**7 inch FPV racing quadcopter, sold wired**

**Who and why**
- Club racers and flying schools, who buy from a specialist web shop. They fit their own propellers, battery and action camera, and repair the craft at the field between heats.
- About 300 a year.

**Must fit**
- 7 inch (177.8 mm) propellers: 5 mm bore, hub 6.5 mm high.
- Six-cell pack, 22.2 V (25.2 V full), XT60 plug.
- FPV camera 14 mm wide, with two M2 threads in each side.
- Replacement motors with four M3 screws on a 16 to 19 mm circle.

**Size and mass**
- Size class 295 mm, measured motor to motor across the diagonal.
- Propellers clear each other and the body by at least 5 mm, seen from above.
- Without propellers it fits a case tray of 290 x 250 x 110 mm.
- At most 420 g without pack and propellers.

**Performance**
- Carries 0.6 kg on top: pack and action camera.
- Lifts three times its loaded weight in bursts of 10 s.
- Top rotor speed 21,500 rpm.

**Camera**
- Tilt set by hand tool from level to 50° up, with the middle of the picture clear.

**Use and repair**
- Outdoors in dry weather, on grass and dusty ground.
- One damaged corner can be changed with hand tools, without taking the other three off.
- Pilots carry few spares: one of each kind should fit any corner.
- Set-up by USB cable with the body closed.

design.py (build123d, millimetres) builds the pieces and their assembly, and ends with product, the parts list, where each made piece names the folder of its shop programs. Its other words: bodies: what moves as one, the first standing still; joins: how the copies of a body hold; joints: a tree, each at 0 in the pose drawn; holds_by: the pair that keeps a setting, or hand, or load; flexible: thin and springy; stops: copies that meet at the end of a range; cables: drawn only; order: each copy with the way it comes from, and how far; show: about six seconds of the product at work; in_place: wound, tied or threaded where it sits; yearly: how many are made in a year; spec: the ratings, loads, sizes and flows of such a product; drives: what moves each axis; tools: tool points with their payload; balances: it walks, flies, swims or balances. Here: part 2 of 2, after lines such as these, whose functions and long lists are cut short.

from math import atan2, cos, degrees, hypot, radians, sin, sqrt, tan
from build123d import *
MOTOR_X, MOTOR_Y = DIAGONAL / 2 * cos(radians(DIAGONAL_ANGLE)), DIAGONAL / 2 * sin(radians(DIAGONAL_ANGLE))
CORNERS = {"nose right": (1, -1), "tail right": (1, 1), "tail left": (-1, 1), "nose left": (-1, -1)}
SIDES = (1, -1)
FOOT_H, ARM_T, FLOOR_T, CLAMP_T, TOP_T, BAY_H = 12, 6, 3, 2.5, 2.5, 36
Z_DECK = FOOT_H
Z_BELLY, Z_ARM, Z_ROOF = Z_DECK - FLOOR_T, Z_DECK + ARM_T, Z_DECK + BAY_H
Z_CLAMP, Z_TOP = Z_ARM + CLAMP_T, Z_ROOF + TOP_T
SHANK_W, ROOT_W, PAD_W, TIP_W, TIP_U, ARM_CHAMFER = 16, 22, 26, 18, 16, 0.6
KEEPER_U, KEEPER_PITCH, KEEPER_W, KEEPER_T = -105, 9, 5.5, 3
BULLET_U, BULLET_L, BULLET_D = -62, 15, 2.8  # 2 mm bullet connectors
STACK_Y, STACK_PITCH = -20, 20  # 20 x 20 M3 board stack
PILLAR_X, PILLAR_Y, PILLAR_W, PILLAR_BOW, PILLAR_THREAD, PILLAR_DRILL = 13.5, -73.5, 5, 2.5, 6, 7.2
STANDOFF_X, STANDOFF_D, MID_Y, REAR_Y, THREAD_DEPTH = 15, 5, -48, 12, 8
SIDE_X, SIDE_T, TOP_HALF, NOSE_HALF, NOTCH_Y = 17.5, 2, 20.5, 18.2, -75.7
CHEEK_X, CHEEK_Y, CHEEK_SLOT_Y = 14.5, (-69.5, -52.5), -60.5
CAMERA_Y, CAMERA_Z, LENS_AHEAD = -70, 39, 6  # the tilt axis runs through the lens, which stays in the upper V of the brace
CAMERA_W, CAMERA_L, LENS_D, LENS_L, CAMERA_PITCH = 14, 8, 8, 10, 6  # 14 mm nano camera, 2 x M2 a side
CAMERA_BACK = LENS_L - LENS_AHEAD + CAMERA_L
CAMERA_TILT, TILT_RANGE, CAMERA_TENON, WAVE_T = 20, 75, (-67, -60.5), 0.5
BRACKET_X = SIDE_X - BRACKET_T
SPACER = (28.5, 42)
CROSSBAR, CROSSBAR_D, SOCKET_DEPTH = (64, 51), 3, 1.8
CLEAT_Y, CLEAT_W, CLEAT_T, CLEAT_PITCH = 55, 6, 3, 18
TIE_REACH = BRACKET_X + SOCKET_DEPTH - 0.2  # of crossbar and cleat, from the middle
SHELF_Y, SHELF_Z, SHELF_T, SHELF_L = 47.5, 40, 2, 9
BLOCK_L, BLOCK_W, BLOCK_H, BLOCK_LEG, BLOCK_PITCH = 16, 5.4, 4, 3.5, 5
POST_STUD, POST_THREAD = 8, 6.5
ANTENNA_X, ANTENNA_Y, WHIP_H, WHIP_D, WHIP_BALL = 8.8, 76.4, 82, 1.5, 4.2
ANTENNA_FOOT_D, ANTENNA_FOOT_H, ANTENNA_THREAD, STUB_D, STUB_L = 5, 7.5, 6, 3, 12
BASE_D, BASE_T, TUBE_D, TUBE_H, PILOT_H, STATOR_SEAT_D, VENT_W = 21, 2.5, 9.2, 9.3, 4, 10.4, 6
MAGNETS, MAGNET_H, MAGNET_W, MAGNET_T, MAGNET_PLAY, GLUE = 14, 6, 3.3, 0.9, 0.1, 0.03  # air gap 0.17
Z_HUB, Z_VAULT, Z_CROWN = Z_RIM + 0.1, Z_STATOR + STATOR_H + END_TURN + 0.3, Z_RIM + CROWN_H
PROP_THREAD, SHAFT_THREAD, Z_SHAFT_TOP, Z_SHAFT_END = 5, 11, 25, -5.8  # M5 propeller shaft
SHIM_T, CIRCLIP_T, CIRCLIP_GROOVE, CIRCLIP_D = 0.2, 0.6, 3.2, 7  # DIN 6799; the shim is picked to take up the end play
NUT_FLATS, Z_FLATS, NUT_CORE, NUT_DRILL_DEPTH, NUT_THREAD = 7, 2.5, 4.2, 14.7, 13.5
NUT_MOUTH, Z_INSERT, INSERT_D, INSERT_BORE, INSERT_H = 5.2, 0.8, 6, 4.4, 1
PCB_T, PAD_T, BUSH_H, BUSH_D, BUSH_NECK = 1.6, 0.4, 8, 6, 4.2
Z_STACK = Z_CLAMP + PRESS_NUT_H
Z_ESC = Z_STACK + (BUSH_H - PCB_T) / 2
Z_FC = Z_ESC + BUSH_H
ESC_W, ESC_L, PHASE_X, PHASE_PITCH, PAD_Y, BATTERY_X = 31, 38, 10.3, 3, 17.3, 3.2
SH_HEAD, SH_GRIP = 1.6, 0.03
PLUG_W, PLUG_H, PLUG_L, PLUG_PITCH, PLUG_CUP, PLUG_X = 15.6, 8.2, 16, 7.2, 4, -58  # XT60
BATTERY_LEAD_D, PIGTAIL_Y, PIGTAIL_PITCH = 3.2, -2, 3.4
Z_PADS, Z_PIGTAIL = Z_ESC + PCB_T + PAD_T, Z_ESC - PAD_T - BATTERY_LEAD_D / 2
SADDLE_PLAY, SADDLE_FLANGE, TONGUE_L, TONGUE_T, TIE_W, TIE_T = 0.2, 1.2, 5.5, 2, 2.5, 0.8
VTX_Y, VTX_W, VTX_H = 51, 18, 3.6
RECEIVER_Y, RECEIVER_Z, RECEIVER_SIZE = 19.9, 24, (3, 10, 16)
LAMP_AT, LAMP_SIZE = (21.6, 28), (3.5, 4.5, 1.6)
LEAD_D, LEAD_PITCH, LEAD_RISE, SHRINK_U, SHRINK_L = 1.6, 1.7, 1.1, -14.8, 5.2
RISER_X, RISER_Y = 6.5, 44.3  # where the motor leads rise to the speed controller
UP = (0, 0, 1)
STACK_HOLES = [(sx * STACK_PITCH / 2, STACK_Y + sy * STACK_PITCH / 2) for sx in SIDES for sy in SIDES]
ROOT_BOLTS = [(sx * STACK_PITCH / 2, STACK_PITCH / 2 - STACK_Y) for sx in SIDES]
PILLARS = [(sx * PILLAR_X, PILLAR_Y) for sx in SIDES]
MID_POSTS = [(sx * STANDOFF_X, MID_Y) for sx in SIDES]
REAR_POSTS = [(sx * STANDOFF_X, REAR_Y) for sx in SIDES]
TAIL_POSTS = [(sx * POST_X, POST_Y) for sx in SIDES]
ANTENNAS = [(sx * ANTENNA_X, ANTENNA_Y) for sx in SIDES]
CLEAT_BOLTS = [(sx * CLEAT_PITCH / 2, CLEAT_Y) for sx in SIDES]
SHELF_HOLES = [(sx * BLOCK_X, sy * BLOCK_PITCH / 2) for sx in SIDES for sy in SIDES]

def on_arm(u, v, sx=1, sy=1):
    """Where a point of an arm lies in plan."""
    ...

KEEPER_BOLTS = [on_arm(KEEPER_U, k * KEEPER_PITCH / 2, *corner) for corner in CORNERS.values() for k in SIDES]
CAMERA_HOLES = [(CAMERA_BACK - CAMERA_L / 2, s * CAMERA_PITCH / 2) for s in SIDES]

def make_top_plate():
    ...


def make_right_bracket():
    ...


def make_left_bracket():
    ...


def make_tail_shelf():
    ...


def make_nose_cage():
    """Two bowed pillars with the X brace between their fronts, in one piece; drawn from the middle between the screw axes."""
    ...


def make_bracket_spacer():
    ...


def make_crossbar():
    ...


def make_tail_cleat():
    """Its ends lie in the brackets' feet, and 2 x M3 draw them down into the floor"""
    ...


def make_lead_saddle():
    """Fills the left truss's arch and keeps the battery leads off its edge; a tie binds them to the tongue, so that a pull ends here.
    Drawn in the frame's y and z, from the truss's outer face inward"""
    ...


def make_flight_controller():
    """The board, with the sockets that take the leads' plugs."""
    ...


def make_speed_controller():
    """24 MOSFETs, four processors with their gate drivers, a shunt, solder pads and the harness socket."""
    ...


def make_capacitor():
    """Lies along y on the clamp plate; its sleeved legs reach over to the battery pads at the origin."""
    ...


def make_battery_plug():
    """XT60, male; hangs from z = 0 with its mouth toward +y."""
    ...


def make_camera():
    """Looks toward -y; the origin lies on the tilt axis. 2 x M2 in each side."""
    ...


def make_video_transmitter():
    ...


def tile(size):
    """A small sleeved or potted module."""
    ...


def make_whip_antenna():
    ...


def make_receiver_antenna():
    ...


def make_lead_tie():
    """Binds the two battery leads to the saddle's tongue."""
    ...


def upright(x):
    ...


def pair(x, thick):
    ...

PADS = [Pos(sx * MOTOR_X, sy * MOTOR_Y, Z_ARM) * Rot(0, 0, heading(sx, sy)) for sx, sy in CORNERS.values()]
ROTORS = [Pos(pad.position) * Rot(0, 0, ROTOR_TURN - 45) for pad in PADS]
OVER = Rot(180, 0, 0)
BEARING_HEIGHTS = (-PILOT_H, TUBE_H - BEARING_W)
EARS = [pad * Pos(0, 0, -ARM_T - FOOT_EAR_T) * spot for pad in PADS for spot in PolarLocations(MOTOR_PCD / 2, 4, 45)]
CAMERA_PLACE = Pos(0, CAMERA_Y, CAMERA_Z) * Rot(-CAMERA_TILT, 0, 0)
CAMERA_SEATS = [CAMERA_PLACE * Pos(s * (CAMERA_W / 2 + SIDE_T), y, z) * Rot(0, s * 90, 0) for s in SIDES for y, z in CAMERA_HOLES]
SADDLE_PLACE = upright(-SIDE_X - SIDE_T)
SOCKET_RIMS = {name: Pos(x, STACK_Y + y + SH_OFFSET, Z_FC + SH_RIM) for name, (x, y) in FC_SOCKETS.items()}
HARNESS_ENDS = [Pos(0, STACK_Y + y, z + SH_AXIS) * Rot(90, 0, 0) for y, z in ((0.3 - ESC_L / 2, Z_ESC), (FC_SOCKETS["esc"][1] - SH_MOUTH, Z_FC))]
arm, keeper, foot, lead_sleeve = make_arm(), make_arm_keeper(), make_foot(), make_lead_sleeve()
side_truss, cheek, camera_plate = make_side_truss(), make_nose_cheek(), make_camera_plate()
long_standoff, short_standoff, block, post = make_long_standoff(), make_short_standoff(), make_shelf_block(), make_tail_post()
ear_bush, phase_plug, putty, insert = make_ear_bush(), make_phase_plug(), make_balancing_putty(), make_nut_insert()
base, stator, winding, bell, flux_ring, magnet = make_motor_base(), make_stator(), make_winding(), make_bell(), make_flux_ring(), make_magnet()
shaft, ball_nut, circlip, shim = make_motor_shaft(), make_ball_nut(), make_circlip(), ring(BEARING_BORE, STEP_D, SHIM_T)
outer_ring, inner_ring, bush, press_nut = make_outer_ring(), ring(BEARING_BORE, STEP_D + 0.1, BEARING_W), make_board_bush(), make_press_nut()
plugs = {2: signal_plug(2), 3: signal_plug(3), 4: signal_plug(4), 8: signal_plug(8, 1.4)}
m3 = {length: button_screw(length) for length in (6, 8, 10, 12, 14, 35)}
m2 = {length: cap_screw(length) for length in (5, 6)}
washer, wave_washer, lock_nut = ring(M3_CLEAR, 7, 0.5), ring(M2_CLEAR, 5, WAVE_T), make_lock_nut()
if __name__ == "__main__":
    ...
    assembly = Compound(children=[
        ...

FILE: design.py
        *[pad * Pos(KEEPER_U, 0) * keeper for pad in PADS],  # Arm keeper
        *[Pos(x, y, Z_BELLY) * OVER * m3[12] for x, y in KEEPER_BOLTS],  # Keeper screw, thread lock
        *[Pos(x, y, Z_BELLY) * OVER * m3[14] for x, y in ROOT_BOLTS + REAR_POSTS],  # Root screw, thread lock
        *[Pos(x, y, Z_BELLY) * OVER * m3[35] for x, y in STACK_HOLES],  # Stack screw, thread lock
        *[pad * Pos(0, 0, -ARM_T) * foot for pad in PADS],  # Foot
        *[ear * ear_bush for ear in EARS],  # Ear bush
        *[pad * Pos(BULLET_U, 0, -ARM_T - BULLET_D / 2) * phase_plug for pad in PADS],  # Phase plug
        *[pad * Pos(SHRINK_U, 0) * lead_sleeve for pad in PADS[1::2]],  # Blue lead sleeve
        *[pad * Pos(SHRINK_U, 0) * lead_sleeve for pad in PADS[::2]],  # Black lead sleeve
        *[pad * base for pad in PADS],  # Motor base
        *[pad * stator for pad in PADS],  # Motor stator
        *[pad * winding for pad in PADS],  # Motor winding
        *[pad * Pos(0, 0, z) * outer_ring for pad in PADS for z in BEARING_HEIGHTS],  # Bearing outer ring
        *[pad * Pos(0, 0, z) * inner_ring for pad in PADS for z in BEARING_HEIGHTS],  # Bearing inner ring
        *[rotor * shaft for rotor in ROTORS],  # Motor shaft
        *[rotor * bell for rotor in ROTORS],  # Motor bell
        *[rotor * flux_ring for rotor in ROTORS],  # Rotor flux ring
        *[rotor * Rot(0, 0, k * 360 / MAGNETS) * magnet for rotor in ROTORS for k in range(MAGNETS)],  # Rotor magnet
        *[rotor * putty for rotor in ROTORS],  # Balancing putty
        *[rotor * Pos(0, 0, -PILOT_H - SHIM_T) * shim for rotor in ROTORS],  # Shim
        *[Pos(pad.position) * Pos(0, 0, -PILOT_H - SHIM_T - CIRCLIP_T - 0.02) * circlip for pad in PADS],  # Circlip
        *[rotor * Pos(0, 0, Z_CROWN) * ball_nut for rotor in ROTORS],  # Ball nut
        *[rotor * Pos(0, 0, Z_CROWN + Z_INSERT) * insert for rotor in ROTORS],  # Nut insert
        *[ear * OVER * m3[10] for ear in EARS],  # Motor screw, thread lock
        *[Pos(x, y, Z_STACK + level * BUSH_H) * bush for level in (0, 1) for x, y in STACK_HOLES],  # Board bush
        Pos(0, STACK_Y, Z_ESC) * make_speed_controller(),  # Speed controller-1
        Pos(0, STACK_Y + PAD_Y, Z_PADS) * make_capacitor(),  # Capacitor-1
        SADDLE_PLACE * make_lead_saddle(),  # Lead saddle-1
        SADDLE_PLACE * Pos(0, 0, -SADDLE_PLAY - (SADDLE_FLANGE + TONGUE_L) / 2) * make_lead_tie(),  # Lead tie-1
        Pos(PLUG_X, PIGTAIL_Y, PLUG_H) * Rot(0, 0, 90) * make_battery_plug(),  # Battery plug-1
        Pos(0, STACK_Y, Z_FC) * make_flight_controller(),  # Flight controller-1
        *[Pos(x, y, Z_STACK + 2 * BUSH_H) * lock_nut for x, y in STACK_HOLES],  # Stack nut
        *[end * plugs[8] for end in HARNESS_ENDS],  # Harness plug
        *[SOCKET_RIMS[name] * plugs[4] for name in ("video", "receiver")],  # Radio plug
        SOCKET_RIMS["camera"] * plugs[3],  # Camera plug-1
        SOCKET_RIMS["lamp"] * plugs[2],  # Lamp plug-1
        Pos(0, VTX_Y, SHELF_Z) * Rot(0, 180, 0) * make_video_transmitter(),  # Video transmitter-1
        Pos(SIDE_X - RECEIVER_SIZE[0] / 2, RECEIVER_Y, RECEIVER_Z) * tile(RECEIVER_SIZE),  # Radio receiver-1
        Pos(*LAMP_AT, Z_ARM) * tile(LAMP_SIZE),  # Status lamp-1
        Pos(0, PILLAR_Y, Z_DECK + BAY_H / 2) * make_nose_cage(),  # Nose cage-1
        *[Pos(x, y, Z_DECK) * long_standoff for x, y in MID_POSTS],  # Long standoff
        *[Pos(x, y, Z_ARM) * short_standoff for x, y in REAR_POSTS],  # Short standoff
        *[Pos(x, y, Z_BELLY) * OVER * m3[8] for x, y in PILLARS + MID_POSTS + ANTENNAS],  # Floor screw, thread lock
        *[place * cheek for place in pair(CHEEK_X, SIDE_T)],  # Nose cheek
        *[place * camera_plate for place in pair(CAMERA_W / 2, SIDE_T)],  # Camera plate
        CAMERA_PLACE * make_camera(),  # Camera-1
        *[seat * wave_washer for seat in CAMERA_SEATS],  # Wave washer
        *[seat * Pos(0, 0, WAVE_T) * m2[5] for seat in CAMERA_SEATS],  # Camera screw
        *[place * side_truss for place in pair(SIDE_X, SIDE_T)],  # Side truss
        upright(BRACKET_X) * make_right_bracket(),  # Right bracket-1
        upright(-BRACKET_X) * make_left_bracket(),  # Left bracket-1
        Pos(0, *SPACER) * upright(-BRACKET_X) * make_bracket_spacer(),  # Bracket spacer-1
        *[Pos(s * (SIDE_X + SIDE_T), *SPACER) * Rot(0, s * 90, 0) * m3[10] for s in SIDES],  # Side screw, thread lock
        Pos(0, *CROSSBAR) * upright(-TIE_REACH) * make_crossbar(),  # Crossbar-1
        Pos(0, CLEAT_Y, Z_DECK) * make_tail_cleat(),  # Tail cleat-1
        *[Pos(x, y, Z_BELLY) * OVER * m3[6] for x, y in CLEAT_BOLTS],  # Cleat screw, thread lock
        Pos(0, SHELF_Y, SHELF_Z) * make_tail_shelf(),  # Tail shelf-1
        *[Pos(0, SHELF_Y, SHELF_Z + SHELF_T) * Rot(0, 0, turn) * upright(BRACKET_X - BLOCK_W) * block for turn in (0, 180)],  # Shelf block
        *[Pos(x, SHELF_Y + y, SHELF_Z) * OVER * m2[6] for x, y in SHELF_HOLES],  # Shelf screw, thread lock
        *[Pos(x, y, Z_DECK) * post for x, y in TAIL_POSTS],  # Tail post
        *[Pos(x, y, Z_BELLY) * OVER * lock_nut for x, y in TAIL_POSTS],  # Post lock nut
        Pos(*ANTENNAS[0], Z_DECK) * make_whip_antenna(),  # Whip antenna-1
        Pos(*ANTENNAS[1], Z_DECK) * make_receiver_antenna(),  # Receiver antenna-1
        Pos(0, 0, Z_ROOF) * make_top_plate(),  # Top plate-1
        *[Pos(x, y, Z_TOP) * washer for x, y in PILLARS],  # Nose washer
        *[Pos(x, y, Z_TOP + 0.5 * ((x, y) in PILLARS)) * m3[8] for x, y in PILLARS + MID_POSTS + REAR_POSTS],  # Top screw, thread lock
    ])


# ======== Wiring

def cable(d, finish, corners, first_on="frame"):
    """A cable along straight runs, with each corner bent to 3.2 diameters where the runs allow."""
    points = [Vector(c) for c in corners]
    ways = [(b - a).normalized() for a, b in zip(points, points[1:])]
    through = [(points[0], ways[0])]
    for point, after, come, go in zip(points[1:], points[2:], ways, ways[1:]):
        back = min(3.2 * d * tan(radians(come.get_angle(go)) / 2) + 0.2, (point - through[-1][0]).length - 0.1, (after - point).length - 0.1)
        through += [(point - come * back, come), (point + go * back, go)]
    through.append((points[-1], ways[-1]))
    return {"d": d, "finish": finish, "through": [["frame" if k else first_on, list(p), list(w)] for k, (p, w) in enumerate(through)]}


def phase_lead(sx, sy, k):
    """From the winding through the outer slot and under the arm; then up its flank, and in over the floor to its pad. k is -1, 0 or 1."""
    x, lane, dip, across = RISER_X + 1.8 * k, 9.4 + 1.8 * k, 0 if k else -2.2, k * (LEAD_PITCH - 0.4)
    z_over, z_under, z_flank, z_pad = Z_ARM + LEAD_RISE, Z_DECK - BULLET_D / 2, Z_DECK + 2.6 + k * LEAD_PITCH, Z_PADS + LEAD_D / 2
    v_shank, v_root = SHANK_W / 2 + 1.2, (ROOT_W + LEAD_D) / 2 + 0.1
    arm_run = [(-7.9, k * LEAD_PITCH, z_over), (-20 + dip, across, z_over), (-30 + dip, across, z_under), (-39, k * LEAD_PITCH, z_under),
               (BULLET_U + BULLET_L - 3, k * BULLET_D, z_under), (BULLET_U - BULLET_L + 4, k * BULLET_D, z_under),
               (-84 + 4.5 * k, v_shank, z_under), (-90.5 + 3 * k, v_shank, z_flank), (-101, v_root, z_flank), (-108.4, v_root, z_flank)]
    corners = [(*on_arm(u, v, sx, sy), z) for u, v, z in arm_run] + [(sx * x, sy * RISER_Y, z_flank), (sx * x, sy * RISER_Y, z_pad)]
    if sy > 0:
        corners += [(sx * lane, REAR_Y + 12, z_pad), (sx * lane, REAR_Y - 5, z_pad)]
    return cable(LEAD_D, "black rubber", corners + [(sx * (PHASE_X + PHASE_PITCH * k), STACK_Y + sy * PAD_Y, z_pad)])


def battery_lead(s, finish):
    """From its pad under the speed controller out through the saddle, and down to the plug. s is 1 or -1."""
    y, y_plug, x_plug = PIGTAIL_Y + s * PIGTAIL_PITCH / 2, PIGTAIL_Y + s * PLUG_PITCH / 2, PLUG_X + PLUG_L / 2 + PLUG_CUP
    start = [(BATTERY_X, y - 1.8, Z_PIGTAIL), (-1, y, Z_PIGTAIL)] if s > 0 else [(-BATTERY_X, y, Z_PIGTAIL)]
    return cable(BATTERY_LEAD_D, finish, start + [(x_plug + 10.5, y, Z_PIGTAIL), (x_plug + 9.5, y_plug, PLUG_H / 2), (x_plug, y_plug, PLUG_H / 2)])


def loom(colours, path, first_on="frame"):
    """Signal wires side by side at 1 mm pitch; path gives the corners for a wire's offset."""
    return [cable(0.7, colour + " plastic", path(k - (len(colours) - 1) / 2), first_on) for k, colour in enumerate(colours)]


def from_socket(name, offset, z=45):
    """Straight up out of a socket on the flight controller."""
    x, y, rim_z = SOCKET_RIMS[name].position
    return [(x + offset, y, rim_z + SH_HEAD), (x + offset, y, z)]


def camera_path(o):
    """With a loop of slack for the tilt."""
    back = [tuple((CAMERA_PLACE * Pos(o - 3, CAMERA_BACK + out, 3)).position) for out in (0, 3.5)]
    return back + [(o - 4, -53, 27), (o - 6, -47.5, 27), (o - 8.5, -47.5, 45)] + from_socket("camera", o)[::-1]


def harness_path(o):
    first, last = (tuple((end * Pos(o, 0, SH_HEAD)).position) for end in HARNESS_ENDS)
    return [first, (o, -49.5, first[2]), (o, -49.5, last[2]), last]


Z_VIDEO, Z_COAX = SHELF_Z - 1.7, Z_DECK + ANTENNA_FOOT_H - 0.7

# Battery rail: six cells, 22.2 V (25.2 V full), 50 A in bursts, from the XT60 by two 14 AWG leads to the speed controller and its capacitor.
# This pigtail leaves at the waist, under the propellers' plane and 44 from their discs; the pilot straps the mated plugs to the pack's side.
# Motors 1 to 4: one 35 A channel each, three leads with bullet plugs, throttle limited to 12.5 A; the idle phase gives the rotor's position, so there is no encoder, and braking is electrical.
# Harness, eight wires: battery, ground, four throttle signals, current and telemetry, between speed controller and flight controller (0.4 A; a 1 A fuse at the latter's inlet).
# The pack is the pilot's and, as is usual on racers, has no main fuse: the flight controller reads its volts and amperes, writes them into the video, and has a socket for a buzzer.
# 5 V rail, 2 A converter on the flight controller: camera 0.12 A (3 wires, filtered), video transmitter 0.5 A (4 wires), receiver 0.1 A (4 wires), status lamp 0.01 A (2 wires).
# 3.3 V rail, 0.6 A regulator on the flight controller: processor, gyro and on-screen display. Stop: the radio's arming switch and failsafe; the plug is the hard disconnect.
cables = [phase_lead(sx, sy, k) for sx, sy in CORNERS.values() for k in (-1, 0, 1)]
cables += [battery_lead(s, finish) for s, finish in zip(SIDES, ("red rubber", "black rubber"))]
cables += loom(["red", "black"] + ["white"] * 6, harness_path)
cables += loom(["red", "black", "yellow"], camera_path, "camera")
cables += loom(["red", "black", "yellow", "white"], lambda o: from_socket("video", o) + [(o - 9, 11, 45), (o - 6, 21, Z_VIDEO), (o - 6, VTX_Y - VTX_W / 2, Z_VIDEO)])
cables += loom(["red", "black", "white", "grey"], lambda o: from_socket("receiver", o) + [(o, 6, 45), (8, RECEIVER_Y - o, 45), (16, RECEIVER_Y - o, 45), (16, RECEIVER_Y - o, RECEIVER_Z + RECEIVER_SIZE[2])])
cables += loom(["red", "black"], lambda o: from_socket("lamp", o, 43) + [(9 + o, 14, 43), (13, 22 + o, 36), (13.3, 26 + o, 25), (17, 33.5, Z_ARM + 1.1 + o), (LAMP_AT[0] - 0.4, 33.5, Z_ARM + 1.1 + o), (LAMP_AT[0] - 0.4, LAMP_AT[1] + LAMP_SIZE[1] / 2, Z_ARM + 1.1 + o)])
cables += [cable(1.1, "black plastic", [(0, VTX_Y + VTX_W / 2 - 0.6, SHELF_Z - 3), (0, 62, SHELF_Z - 3), (10.5, 68.5, SHELF_Z - 3), (10.5, 69.5, Z_COAX), (ANTENNA_X, ANTENNA_Y - ANTENNA_FOOT_D / 2, Z_COAX)]),
           cable(1.1, "black plastic", [(14.5, RECEIVER_Y + 3, 25.5), (-1.5, 27, 25.5), (-1.5, 40, 25.5), (-1.5, 56, Z_COAX), (-ANTENNA_X, 66, Z_COAX), (-ANTENNA_X, ANTENNA_Y - ANTENNA_FOOT_D / 2, Z_COAX)])]


# ======== Product

def named(piece, *numbers):
    return [f"{piece}-{n}" for n in numbers]


def every(piece, count):
    return named(piece, *range(1, count + 1))


def put(copies, way=None, travel=60):
    step = {"put": [copies] if isinstance(copies, str) else copies}
    return step | {"from": list(way), "travel": travel} if way else step


def thread(d, pitch, start, end, male=False):
    return {"male": male, "d": d, "pitch": pitch, "from": list(start), "to": list(end)}


def made(folder, material, finish, *threads):
    return {"folder": folder, "material": material, "finish": finish} | ({"threads": list(threads)} if threads else {})


def bought(name, finish, material, grams, *threads):
    return {"bought": name, "finish": finish, "material": material, "grams": grams} | ({"threads": list(threads)} if threads else {})


def screw(name):
    return {"bought": name, "finish": "blackened steel"}


def tapped_ends(length):
    return thread(3, 0.5, (0, 0, 0), (0, 0, THREAD_DEPTH)), thread(3, 0.5, (0, 0, length), (0, 0, length - THREAD_DEPTH))


def magnets_of(n):
    return named("Rotor magnet", *range(MAGNETS * (n - 1) + 1, MAGNETS * n + 1))


def bushes_of(n):
    return named("Ear bush", *range(4 * n - 3, 4 * n + 1))


def rotor_of(n):
    return [f"{p}-{n}" for p in ("Motor shaft", "Motor bell", "Rotor flux ring", "Balancing putty", "Shim", "Circlip", "Ball nut", "Nut insert")] + named("Bearing inner ring", 2 * n - 1, 2 * n) + magnets_of(n)


def motor_joins(n):
    return [[f"Motor stator-{n}", f"Motor base-{n}", "glue"], [f"Motor bell-{n}", f"Motor shaft-{n}", "press"], [f"Rotor flux ring-{n}", f"Motor bell-{n}", "glue"],
            [f"Circlip-{n}", f"Motor shaft-{n}", "snap"], [f"Phase plug-{n}", f"Arm-{n}", "glue"],  # the plug is on foam tape, and peels off
            [f"Nut insert-{n}", f"Ball nut-{n}", "snap"], *[[bush, f"Foot-{n}", "press"] for bush in bushes_of(n)],
            *[[m, f"Rotor flux ring-{n}", "glue"] for m in [*magnets_of(n), f"Balancing putty-{n}"]],
            *[[f"Bearing outer ring-{k}", f"Motor base-{n}", "glue"] for k in (2 * n - 1, 2 * n)],
            *[[f"Bearing inner ring-{k}", f"Motor shaft-{n}", "press"] for k in (2 * n - 1, 2 * n)]]  # a light press: the bores run up to 0.008 under the journal, and are drawn at their nominal size


def motor_steps(n):
    """The upper bearing is pressed onto the shaft first, by a sleeve on its inner ring. The rotor is then pressed into the lower one,
    whose inner ring stands on a hollow anvil, while the upper one slides into its wetted seat: no press force passes through the balls."""
    lower, upper = ([f"Bearing outer ring-{k}", f"Bearing inner ring-{k}"] for k in (2 * n - 1, 2 * n))
    rotor = [put(f"Motor bell-{n}"), put(f"Motor shaft-{n}", DOWN), put(f"Rotor flux ring-{n}", DOWN), put(magnets_of(n), DOWN),
             put(f"Balancing putty-{n}") | {"in_place": "poured"}, put(upper, DOWN)]
    nut, foot = [put(f"Ball nut-{n}"), put(f"Nut insert-{n}", DOWN)], [put(f"Foot-{n}"), put(bushes_of(n), UP)]
    motor = [put(f"Motor base-{n}"), put(lower, DOWN), put([f"Motor stator-{n}", f"Motor winding-{n}"], UP),
             put(f"@rotor {n}", UP), put(f"Shim-{n}", DOWN), put(f"Circlip-{n}", LEFT, 20), put(f"@nut {n}", UP)]
    groups = [{"group": f"{name} {n}", "steps": steps} for name, steps in (("rotor", rotor), ("nut", nut), ("motor", motor), ("foot", foot))]
    return [*groups, put(f"@motor {n}", UP), put(f"@foot {n}", DOWN)]


DOWN, LEFT, RIGHT = (0, 0, -1), (-1, 0, 0), (1, 0, 0)
LAMINATE, CARBON = "phenolic laminate", "#4b4e52 plastic"
DARK, GRAPHITE, GUNMETAL = "#26282b anodised aluminium", "#3c3f42 anodised aluminium", "#55595e anodised aluminium"
AL_6061, AL_7075, STEEL_420 = "aluminium 6061-T6", "aluminium 7075-T6", "stainless steel 420"
STATOR_UNIT = "wound brushless motor stator 19.4 x 5.6, 12 teeth of 11 turns of 0.45 wire, star, 0.18 ohm, class H, 1300 rpm/V, 22.2 V, 12.5 A peak, sensorless"
BEARING_UNIT = "ball bearing MR84ZZ, 4 x 8 x 3"
ANTENNA_TAP = thread(3, 0.5, (0, 0, 0), (0, 0, ANTENNA_THREAD))
UPRIGHT_PLUGS = [*every("Radio plug", 2), "Camera plug-1", "Lamp plug-1"]
MOTORS = dict(enumerate(CORNERS.items(), 1))
# 7.3 mN m an ampere from 11 turns of 0.45 wire on each tooth, laid 7 and 4, 0.18 ohm between leads. A 7 x 3.5 propeller takes 0.027 N m to hover with the payload: 3.7 A, 2.5 W of heat.
# Lasting: 6.8 A, 8 W. Peak: 12.5 A, 28 W in 3.7 J/K, for 15 s; the propeller takes it at 15,300 rpm, where it lifts 8 N. The top speed is reached only with less load.
ROTOR_RPM, RATED_TORQUE, PEAK_TORQUE = 21500, 0.05, 0.09


def spin(nose_right, tail_right, tail_left, nose_left):
    """Turns of each rotor; the two on a diagonal turn the same way."""
    return {f"{name} rotor": 360 * turns * -sx * sy for (name, (sx, sy)), turns in zip(CORNERS.items(), (nose_right, tail_right, tail_left, nose_left))}


product = {
    "name": "7 inch FPV racing quadcopter drone frame, 295 mm, with motors and wiring",
    "yearly": 300,
    "pieces": {
        **{name: made(name.lower().replace(" ", "_"), LAMINATE, CARBON) for name in (
            "Floor plate", "Arm", "Clamp plate", "Top plate", "Side truss", "Nose cheek", "Camera plate", "Right bracket", "Left bracket", "Tail shelf")},
        "Nose cage": made("nose_cage", AL_7075, GRAPHITE, *[thread(3, 0.5, (x, 0, s * BAY_H / 2), (x, 0, s * (BAY_H / 2 - PILLAR_THREAD))) for x, _ in PILLARS for s in SIDES]),
        "Long standoff": made("long_standoff", AL_6061, DARK, *tapped_ends(BAY_H)),
        "Short standoff": made("short_standoff", AL_6061, DARK, *tapped_ends(BAY_H - ARM_T)),
        "Bracket spacer": made("bracket_spacer", AL_6061, DARK, *tapped_ends(2 * BRACKET_X)),
        "Crossbar": made("crossbar", AL_7075, "#6f7378 anodised aluminium"),
        "Tail cleat": made("tail_cleat", AL_7075, GRAPHITE),
        "Tail post": made("tail_post", STEEL_420, "blackened steel", thread(3, 0.5, (0, 0, -POST_STUD), (0, 0, POST_THREAD - POST_STUD), True)),
        "Arm keeper": made("arm_keeper", "stainless steel 304", "#6f7378 stainless steel"),
        "Ear bush": made("ear_bush", AL_6061, DARK),
        "Shelf block": made("shelf_block", AL_6061, GUNMETAL),
        "Foot": made("foot", "PA6-GF30", "#2c2e30 plastic"),
        "Lead saddle": made("lead_saddle", "PA12", "black plastic"),
        "Motor base": made("motor_base", AL_7075, DARK),
        "Motor bell": made("motor_bell", AL_7075, GUNMETAL),
        "Rotor flux ring": made("flux_ring", "mild steel S235", "#17181a paint"),
        "Motor shaft": made("motor_shaft", STEEL_420, "stainless steel", thread(PROP_THREAD, 0.8, (0, 0, Z_SHAFT_TOP), (0, 0, Z_SHAFT_TOP - SHAFT_THREAD), True)),
        "Ball nut": made("ball_nut", AL_7075, GUNMETAL, thread(PROP_THREAD, 0.8, (0, 0, Z_INSERT + INSERT_H), (0, 0, NUT_THREAD))),
        "Flight controller": made("flight_controller", "FR4", "black plastic"),
        "Motor stator": bought(STATOR_UNIT, "dark grey paint", "electrical steel M270-35A", 5.2),
        "Motor winding": bought(STATOR_UNIT, "copper", "copper", 3.6),
        "Rotor magnet": bought("arc magnet N52H, 6 x 3.3 x 0.9", "nickel", "neodymium", 0.13),
        "Balancing putty": bought("two-part epoxy balancing putty", "#4f8fd0 plastic", "epoxy", 0.01),
        "Bearing outer ring": bought(BEARING_UNIT, "steel", "bearing steel 100Cr6", 0.4),
        "Bearing inner ring": bought(BEARING_UNIT, "steel", "bearing steel 100Cr6", 0.16),
        "Shim": bought("shim ring 4 x 4.9 x 0.2", "brass", "brass", 0.01),
        "Circlip": {"bought": "DIN6799 3.2"},
        "Nut insert": bought("slit nylon ring 4.4 x 6 x 1, the insert of an M5 lock nut", "#4f8fd0 plastic", "PA6", 0.015) | {"flexible": True},
        "Press nut": {"bought": "CLINCH M3"},  # the broaching kind for laminates, of the same sizes
        "Keeper screw, thread lock": screw("ISO7380 M3x12"),
        "Root screw, thread lock": screw("ISO7380 M3x14"),
        "Stack screw, thread lock": screw("ISO7380 M3x35 fully threaded"),  # the press nuts lie 11 from its head
        "Motor screw, thread lock": screw("ISO7380 M3x10"),
        "Side screw, thread lock": {"bought": "ISO7380 M3x10", "finish": "stainless steel"},
        "Floor screw, thread lock": screw("ISO7380 M3x8"),
        "Cleat screw, thread lock": screw("ISO7380 M3x6"),
        "Top screw, thread lock": {"bought": "ISO7380 M3x8", "finish": "stainless steel"},
        "Shelf screw, thread lock": screw("ISO4762 M2x6"),
        "Camera screw": screw("ISO4762 M2x5"),
        "Wave washer": screw("DIN137 M2"),
        "Nose washer": screw("ISO7089 M3"),
        "Stack nut": {"bought": "ISO10511 M3"},
        "Post lock nut": screw("ISO10511 M3"),
        "Board bush": bought("silicone damping grommet M3 x 8 for a 1.6 board", "#303236 rubber", "silicone", 0.15),
        "Speed controller": bought("4-in-1 brushless speed controller board, 20 x 20 mount, 25.2 V, 4 x 35 A", "black plastic", "FR4", 11),
        "Capacitor": bought("electrolytic capacitor 270 uF 35 V, low ESR, 8 x 15", "black plastic", "aluminium", 1.3),
        "Battery plug": bought("XT60 male battery connector 60 A, for a 22.2 V pack, its solder cups in heat-shrink", "black plastic", "PA6", 3.5),
        **{f"{name} plug": bought(f"JST SH plug, {ways} ways, crimped on its leads", "white plastic", "PA6", 0.01 * ways) for name, ways in (("Harness", 8), ("Radio", 4), ("Camera", 3), ("Lamp", 2))},
        "Camera": bought("FPV nano camera 14 mm, 5 V 0.6 W", "black plastic", "ABS", 3.5,
                         *[thread(2, 0.4, (s * CAMERA_W / 2, y, z), (s * (CAMERA_W / 2 - 3.5), y, z)) for s in SIDES for y, z in CAMERA_HOLES]),
        "Video transmitter": bought("5.8 GHz video transmitter module 200 mW, 5 V 2.5 W", "aluminium", "FR4", 2.5),
        "Radio receiver": bought("2.4 GHz radio receiver module in heat-shrink, 5 V 0.5 W", "#4f8fd0 plastic", "FR4", 0.9),
        "Status lamp": bought("blue LED tile, self-adhesive, 3 V 10 mA", "#7f9fe8 plastic", "PC", 0.1),
        "Whip antenna": bought("5.8 GHz whip antenna with ball tip, M3 foot and coaxial lead", "blackened steel", "stainless steel", 2.2, ANTENNA_TAP),
        "Receiver antenna": bought("2.4 GHz helical stub antenna with M3 foot and coaxial lead", "black plastic", "brass", 1, ANTENNA_TAP),
        "Phase plug": bought("three pairs of 2 mm bullet connectors, 25 A, in heat-shrink", "black plastic", "brass", 0.9),
        "Lead tie": bought("cable tie 2.5 mm", "black plastic", "PA6", 0.1),
        "Blue lead sleeve": bought("adhesive heat-shrink sleeve, blue", "#6f9fe0 plastic", "PVC", 0.05),
        "Black lead sleeve": bought("adhesive heat-shrink sleeve, black", "#3c3f42 plastic", "PVC", 0.05),
    },
    "bodies": {"frame": ["Floor plate-1"], **{f"{name} rotor": rotor_of(n) for n, (name, _) in MOTORS.items()}, "camera": ["Camera-1", *every("Camera screw", 4), *every("Wave washer", 4)]},
    "joins": [
        *[join for n in MOTORS for join in motor_joins(n)],
        *[[nut, "Clamp plate-1", "press"] for nut in every("Press nut", 6)],
        *[["Crossbar-1", f"{side} bracket-1", "glue"] for side in ("Right", "Left")],
        ["Harness plug-1", "Speed controller-1", "press"], *[[plug, "Flight controller-1", "press"] for plug in ["Harness plug-2", *UPRIGHT_PLUGS]],  # friction catches, undone by hand
        *[[plate, "Floor plate-1", "press"] for plate in every("Nose cheek", 2) + every("Camera plate", 2) + every("Side truss", 2)],
        ["Capacitor-1", "Speed controller-1", "solder"], ["Capacitor-1", "Clamp plate-1", "glue"], ["Lead tie-1", "Lead saddle-1", "tie"],
        ["Video transmitter-1", "Tail shelf-1", "glue"], ["Radio receiver-1", "Side truss-1", "glue"], ["Status lamp-1", "Arm-2", "glue"],  # foam tape
    ],
    "joints": [
        *[{"name": f"{name} rotor", "type": "hinge", "on": "frame", "moves": f"{name} rotor", "at": [sx * MOTOR_X, sy * MOTOR_Y, Z_ARM + TUBE_H / 2], "axis": list(UP)} for name, (sx, sy) in CORNERS.items()],
        # Set by hand, then clamped by its four screws. Of a 120 x 90 degree view the frame hides 3% at 20 degrees, 8% at 30 and 32% at 45; the top plate reaches its middle at 57.
        {"name": "camera tilt", "type": "hinge", "on": "frame", "moves": "camera", "at": [0, CAMERA_Y, CAMERA_Z], "axis": list(LEFT), "range": [-CAMERA_TILT, TILT_RANGE - CAMERA_TILT],
         "holds_by": ["Camera plate-1", "Camera-1"]},
    ],
    "stops": [{"joint": "camera tilt", "at": end - CAMERA_TILT, "between": [f"Camera screw-{n}", "Camera plate-1"]} for n, end in enumerate((0, TILT_RANGE), 1)],
    "drives": [{"joint": f"{name} rotor", "by": [f"Motor stator-{n}", f"Rotor flux ring-{n}"], "rated": RATED_TORQUE, "peak": PEAK_TORQUE, "speed": ROTOR_RPM * 6, "brake": False}
               for n, (name, _) in MOTORS.items()],
    "tools": [{"on": "Top plate-1", "at": [0, STACK_Y, Z_TOP], "payload_kg": 0.6}],  # pack and action camera, on the pilot's pad and straps; taken over the boards, the worse place
    "balances": True,  # it flies once the pilot has fitted propellers and a pack
    "cables": cables,

    "order": [
        put("Floor plate-1"), *[put(a, UP) for a in every("Arm", 4)],
        {"group": "clamp plate", "steps": [put("Clamp plate-1"), put(every("Press nut", 6), UP)]}, put("@clamp plate", UP),
        put(every("Arm keeper", 4), UP), put(every("Keeper screw, thread lock", 8), DOWN), put(every("Stack screw, thread lock", 4), DOWN),
        put(every("Short standoff", 2), UP), put(every("Root screw, thread lock", 4), DOWN),
        *[step for n in MOTORS for step in motor_steps(n)],
        put(every("Motor screw, thread lock", 16), DOWN),
        put(every("Blue lead sleeve", 2) + every("Black lead sleeve", 2), UP), put(every("Phase plug", 4), DOWN),
        {"group": "speed controller", "steps": [put("Speed controller-1"), put(named("Board bush", 1, 2, 3, 4), UP), put("Capacitor-1", UP)]}, put("@speed controller", UP),
        # The pigtail comes soldered to the speed controller, with the saddle on it; the motor leads are soldered now, while the pads lie open.
        put("Lead saddle-1", UP), put("Battery plug-1", UP), put("Lead tie-1") | {"in_place": "tied"},
        {"group": "flight controller", "steps": [put("Flight controller-1"), put(named("Board bush", 5, 6, 7, 8), UP)]}, put("@flight controller", UP), put(every("Stack nut", 4), UP),
        put(every("Harness plug", 2), (0, -1, 0), 20), put(UPRIGHT_PLUGS, UP),
        put(["Nose cage-1", *every("Long standoff", 2)], UP), put(every("Floor screw, thread lock", 4), DOWN),
        {"group": "camera", "steps": [put("Camera-1"), put("Camera plate-1", RIGHT), put("Camera plate-2", LEFT),
                                      *[put(f"{piece}-{n}", side) for n, side in enumerate((RIGHT, RIGHT, LEFT, LEFT), 1) for piece in ("Wave washer", "Camera screw")]]},
        put("@camera", UP), put(every("Nose cheek", 2), UP),
        put("Status lamp-1", UP),
        put(every("Tail post", 2), UP), put(every("Post lock nut", 2), DOWN),
        {"group": "shelf", "steps": [put("Tail shelf-1"), put(every("Shelf block", 2), UP), put(every("Shelf screw, thread lock", 4), DOWN), put("Video transmitter-1", DOWN)]},
        {"group": "tail", "steps": [put("Left bracket-1"), put("@shelf", RIGHT), put(["Crossbar-1", "Bracket spacer-1", "Tail cleat-1"], RIGHT), put("Right bracket-1", RIGHT)]},
        put("@tail", UP), put(every("Cleat screw, thread lock", 2), DOWN),
        put(every("Side truss", 2), UP), put("Side screw, thread lock-1", RIGHT), put("Side screw, thread lock-2", LEFT), put("Radio receiver-1", UP),
        put(["Whip antenna-1", "Receiver antenna-1"], UP), put(named("Floor screw, thread lock", 5, 6), DOWN),
        put("Top plate-1", UP), put(every("Nose washer", 2), UP), put(every("Top screw, thread lock", 6), UP),
    ],
    "show": [
        {"move": {"camera tilt": 40}, "seconds": 0.8}, {"move": {"camera tilt": 5}, "seconds": 0.7},
        {"move": spin(1, 1, 1, 1), "seconds": 1},
        {"move": spin(5, 5, 5, 5), "seconds": 1.5, "steady": True},
        {"move": spin(8, 11, 11, 8), "seconds": 1.2, "steady": True},
        {"move": spin(13, 13, 16, 10), "seconds": 1.2, "steady": True},
    ],
    "spec": {"grams": 385, "volts": 22.2, "use": "outdoor", "rpm": ROTOR_RPM},
}
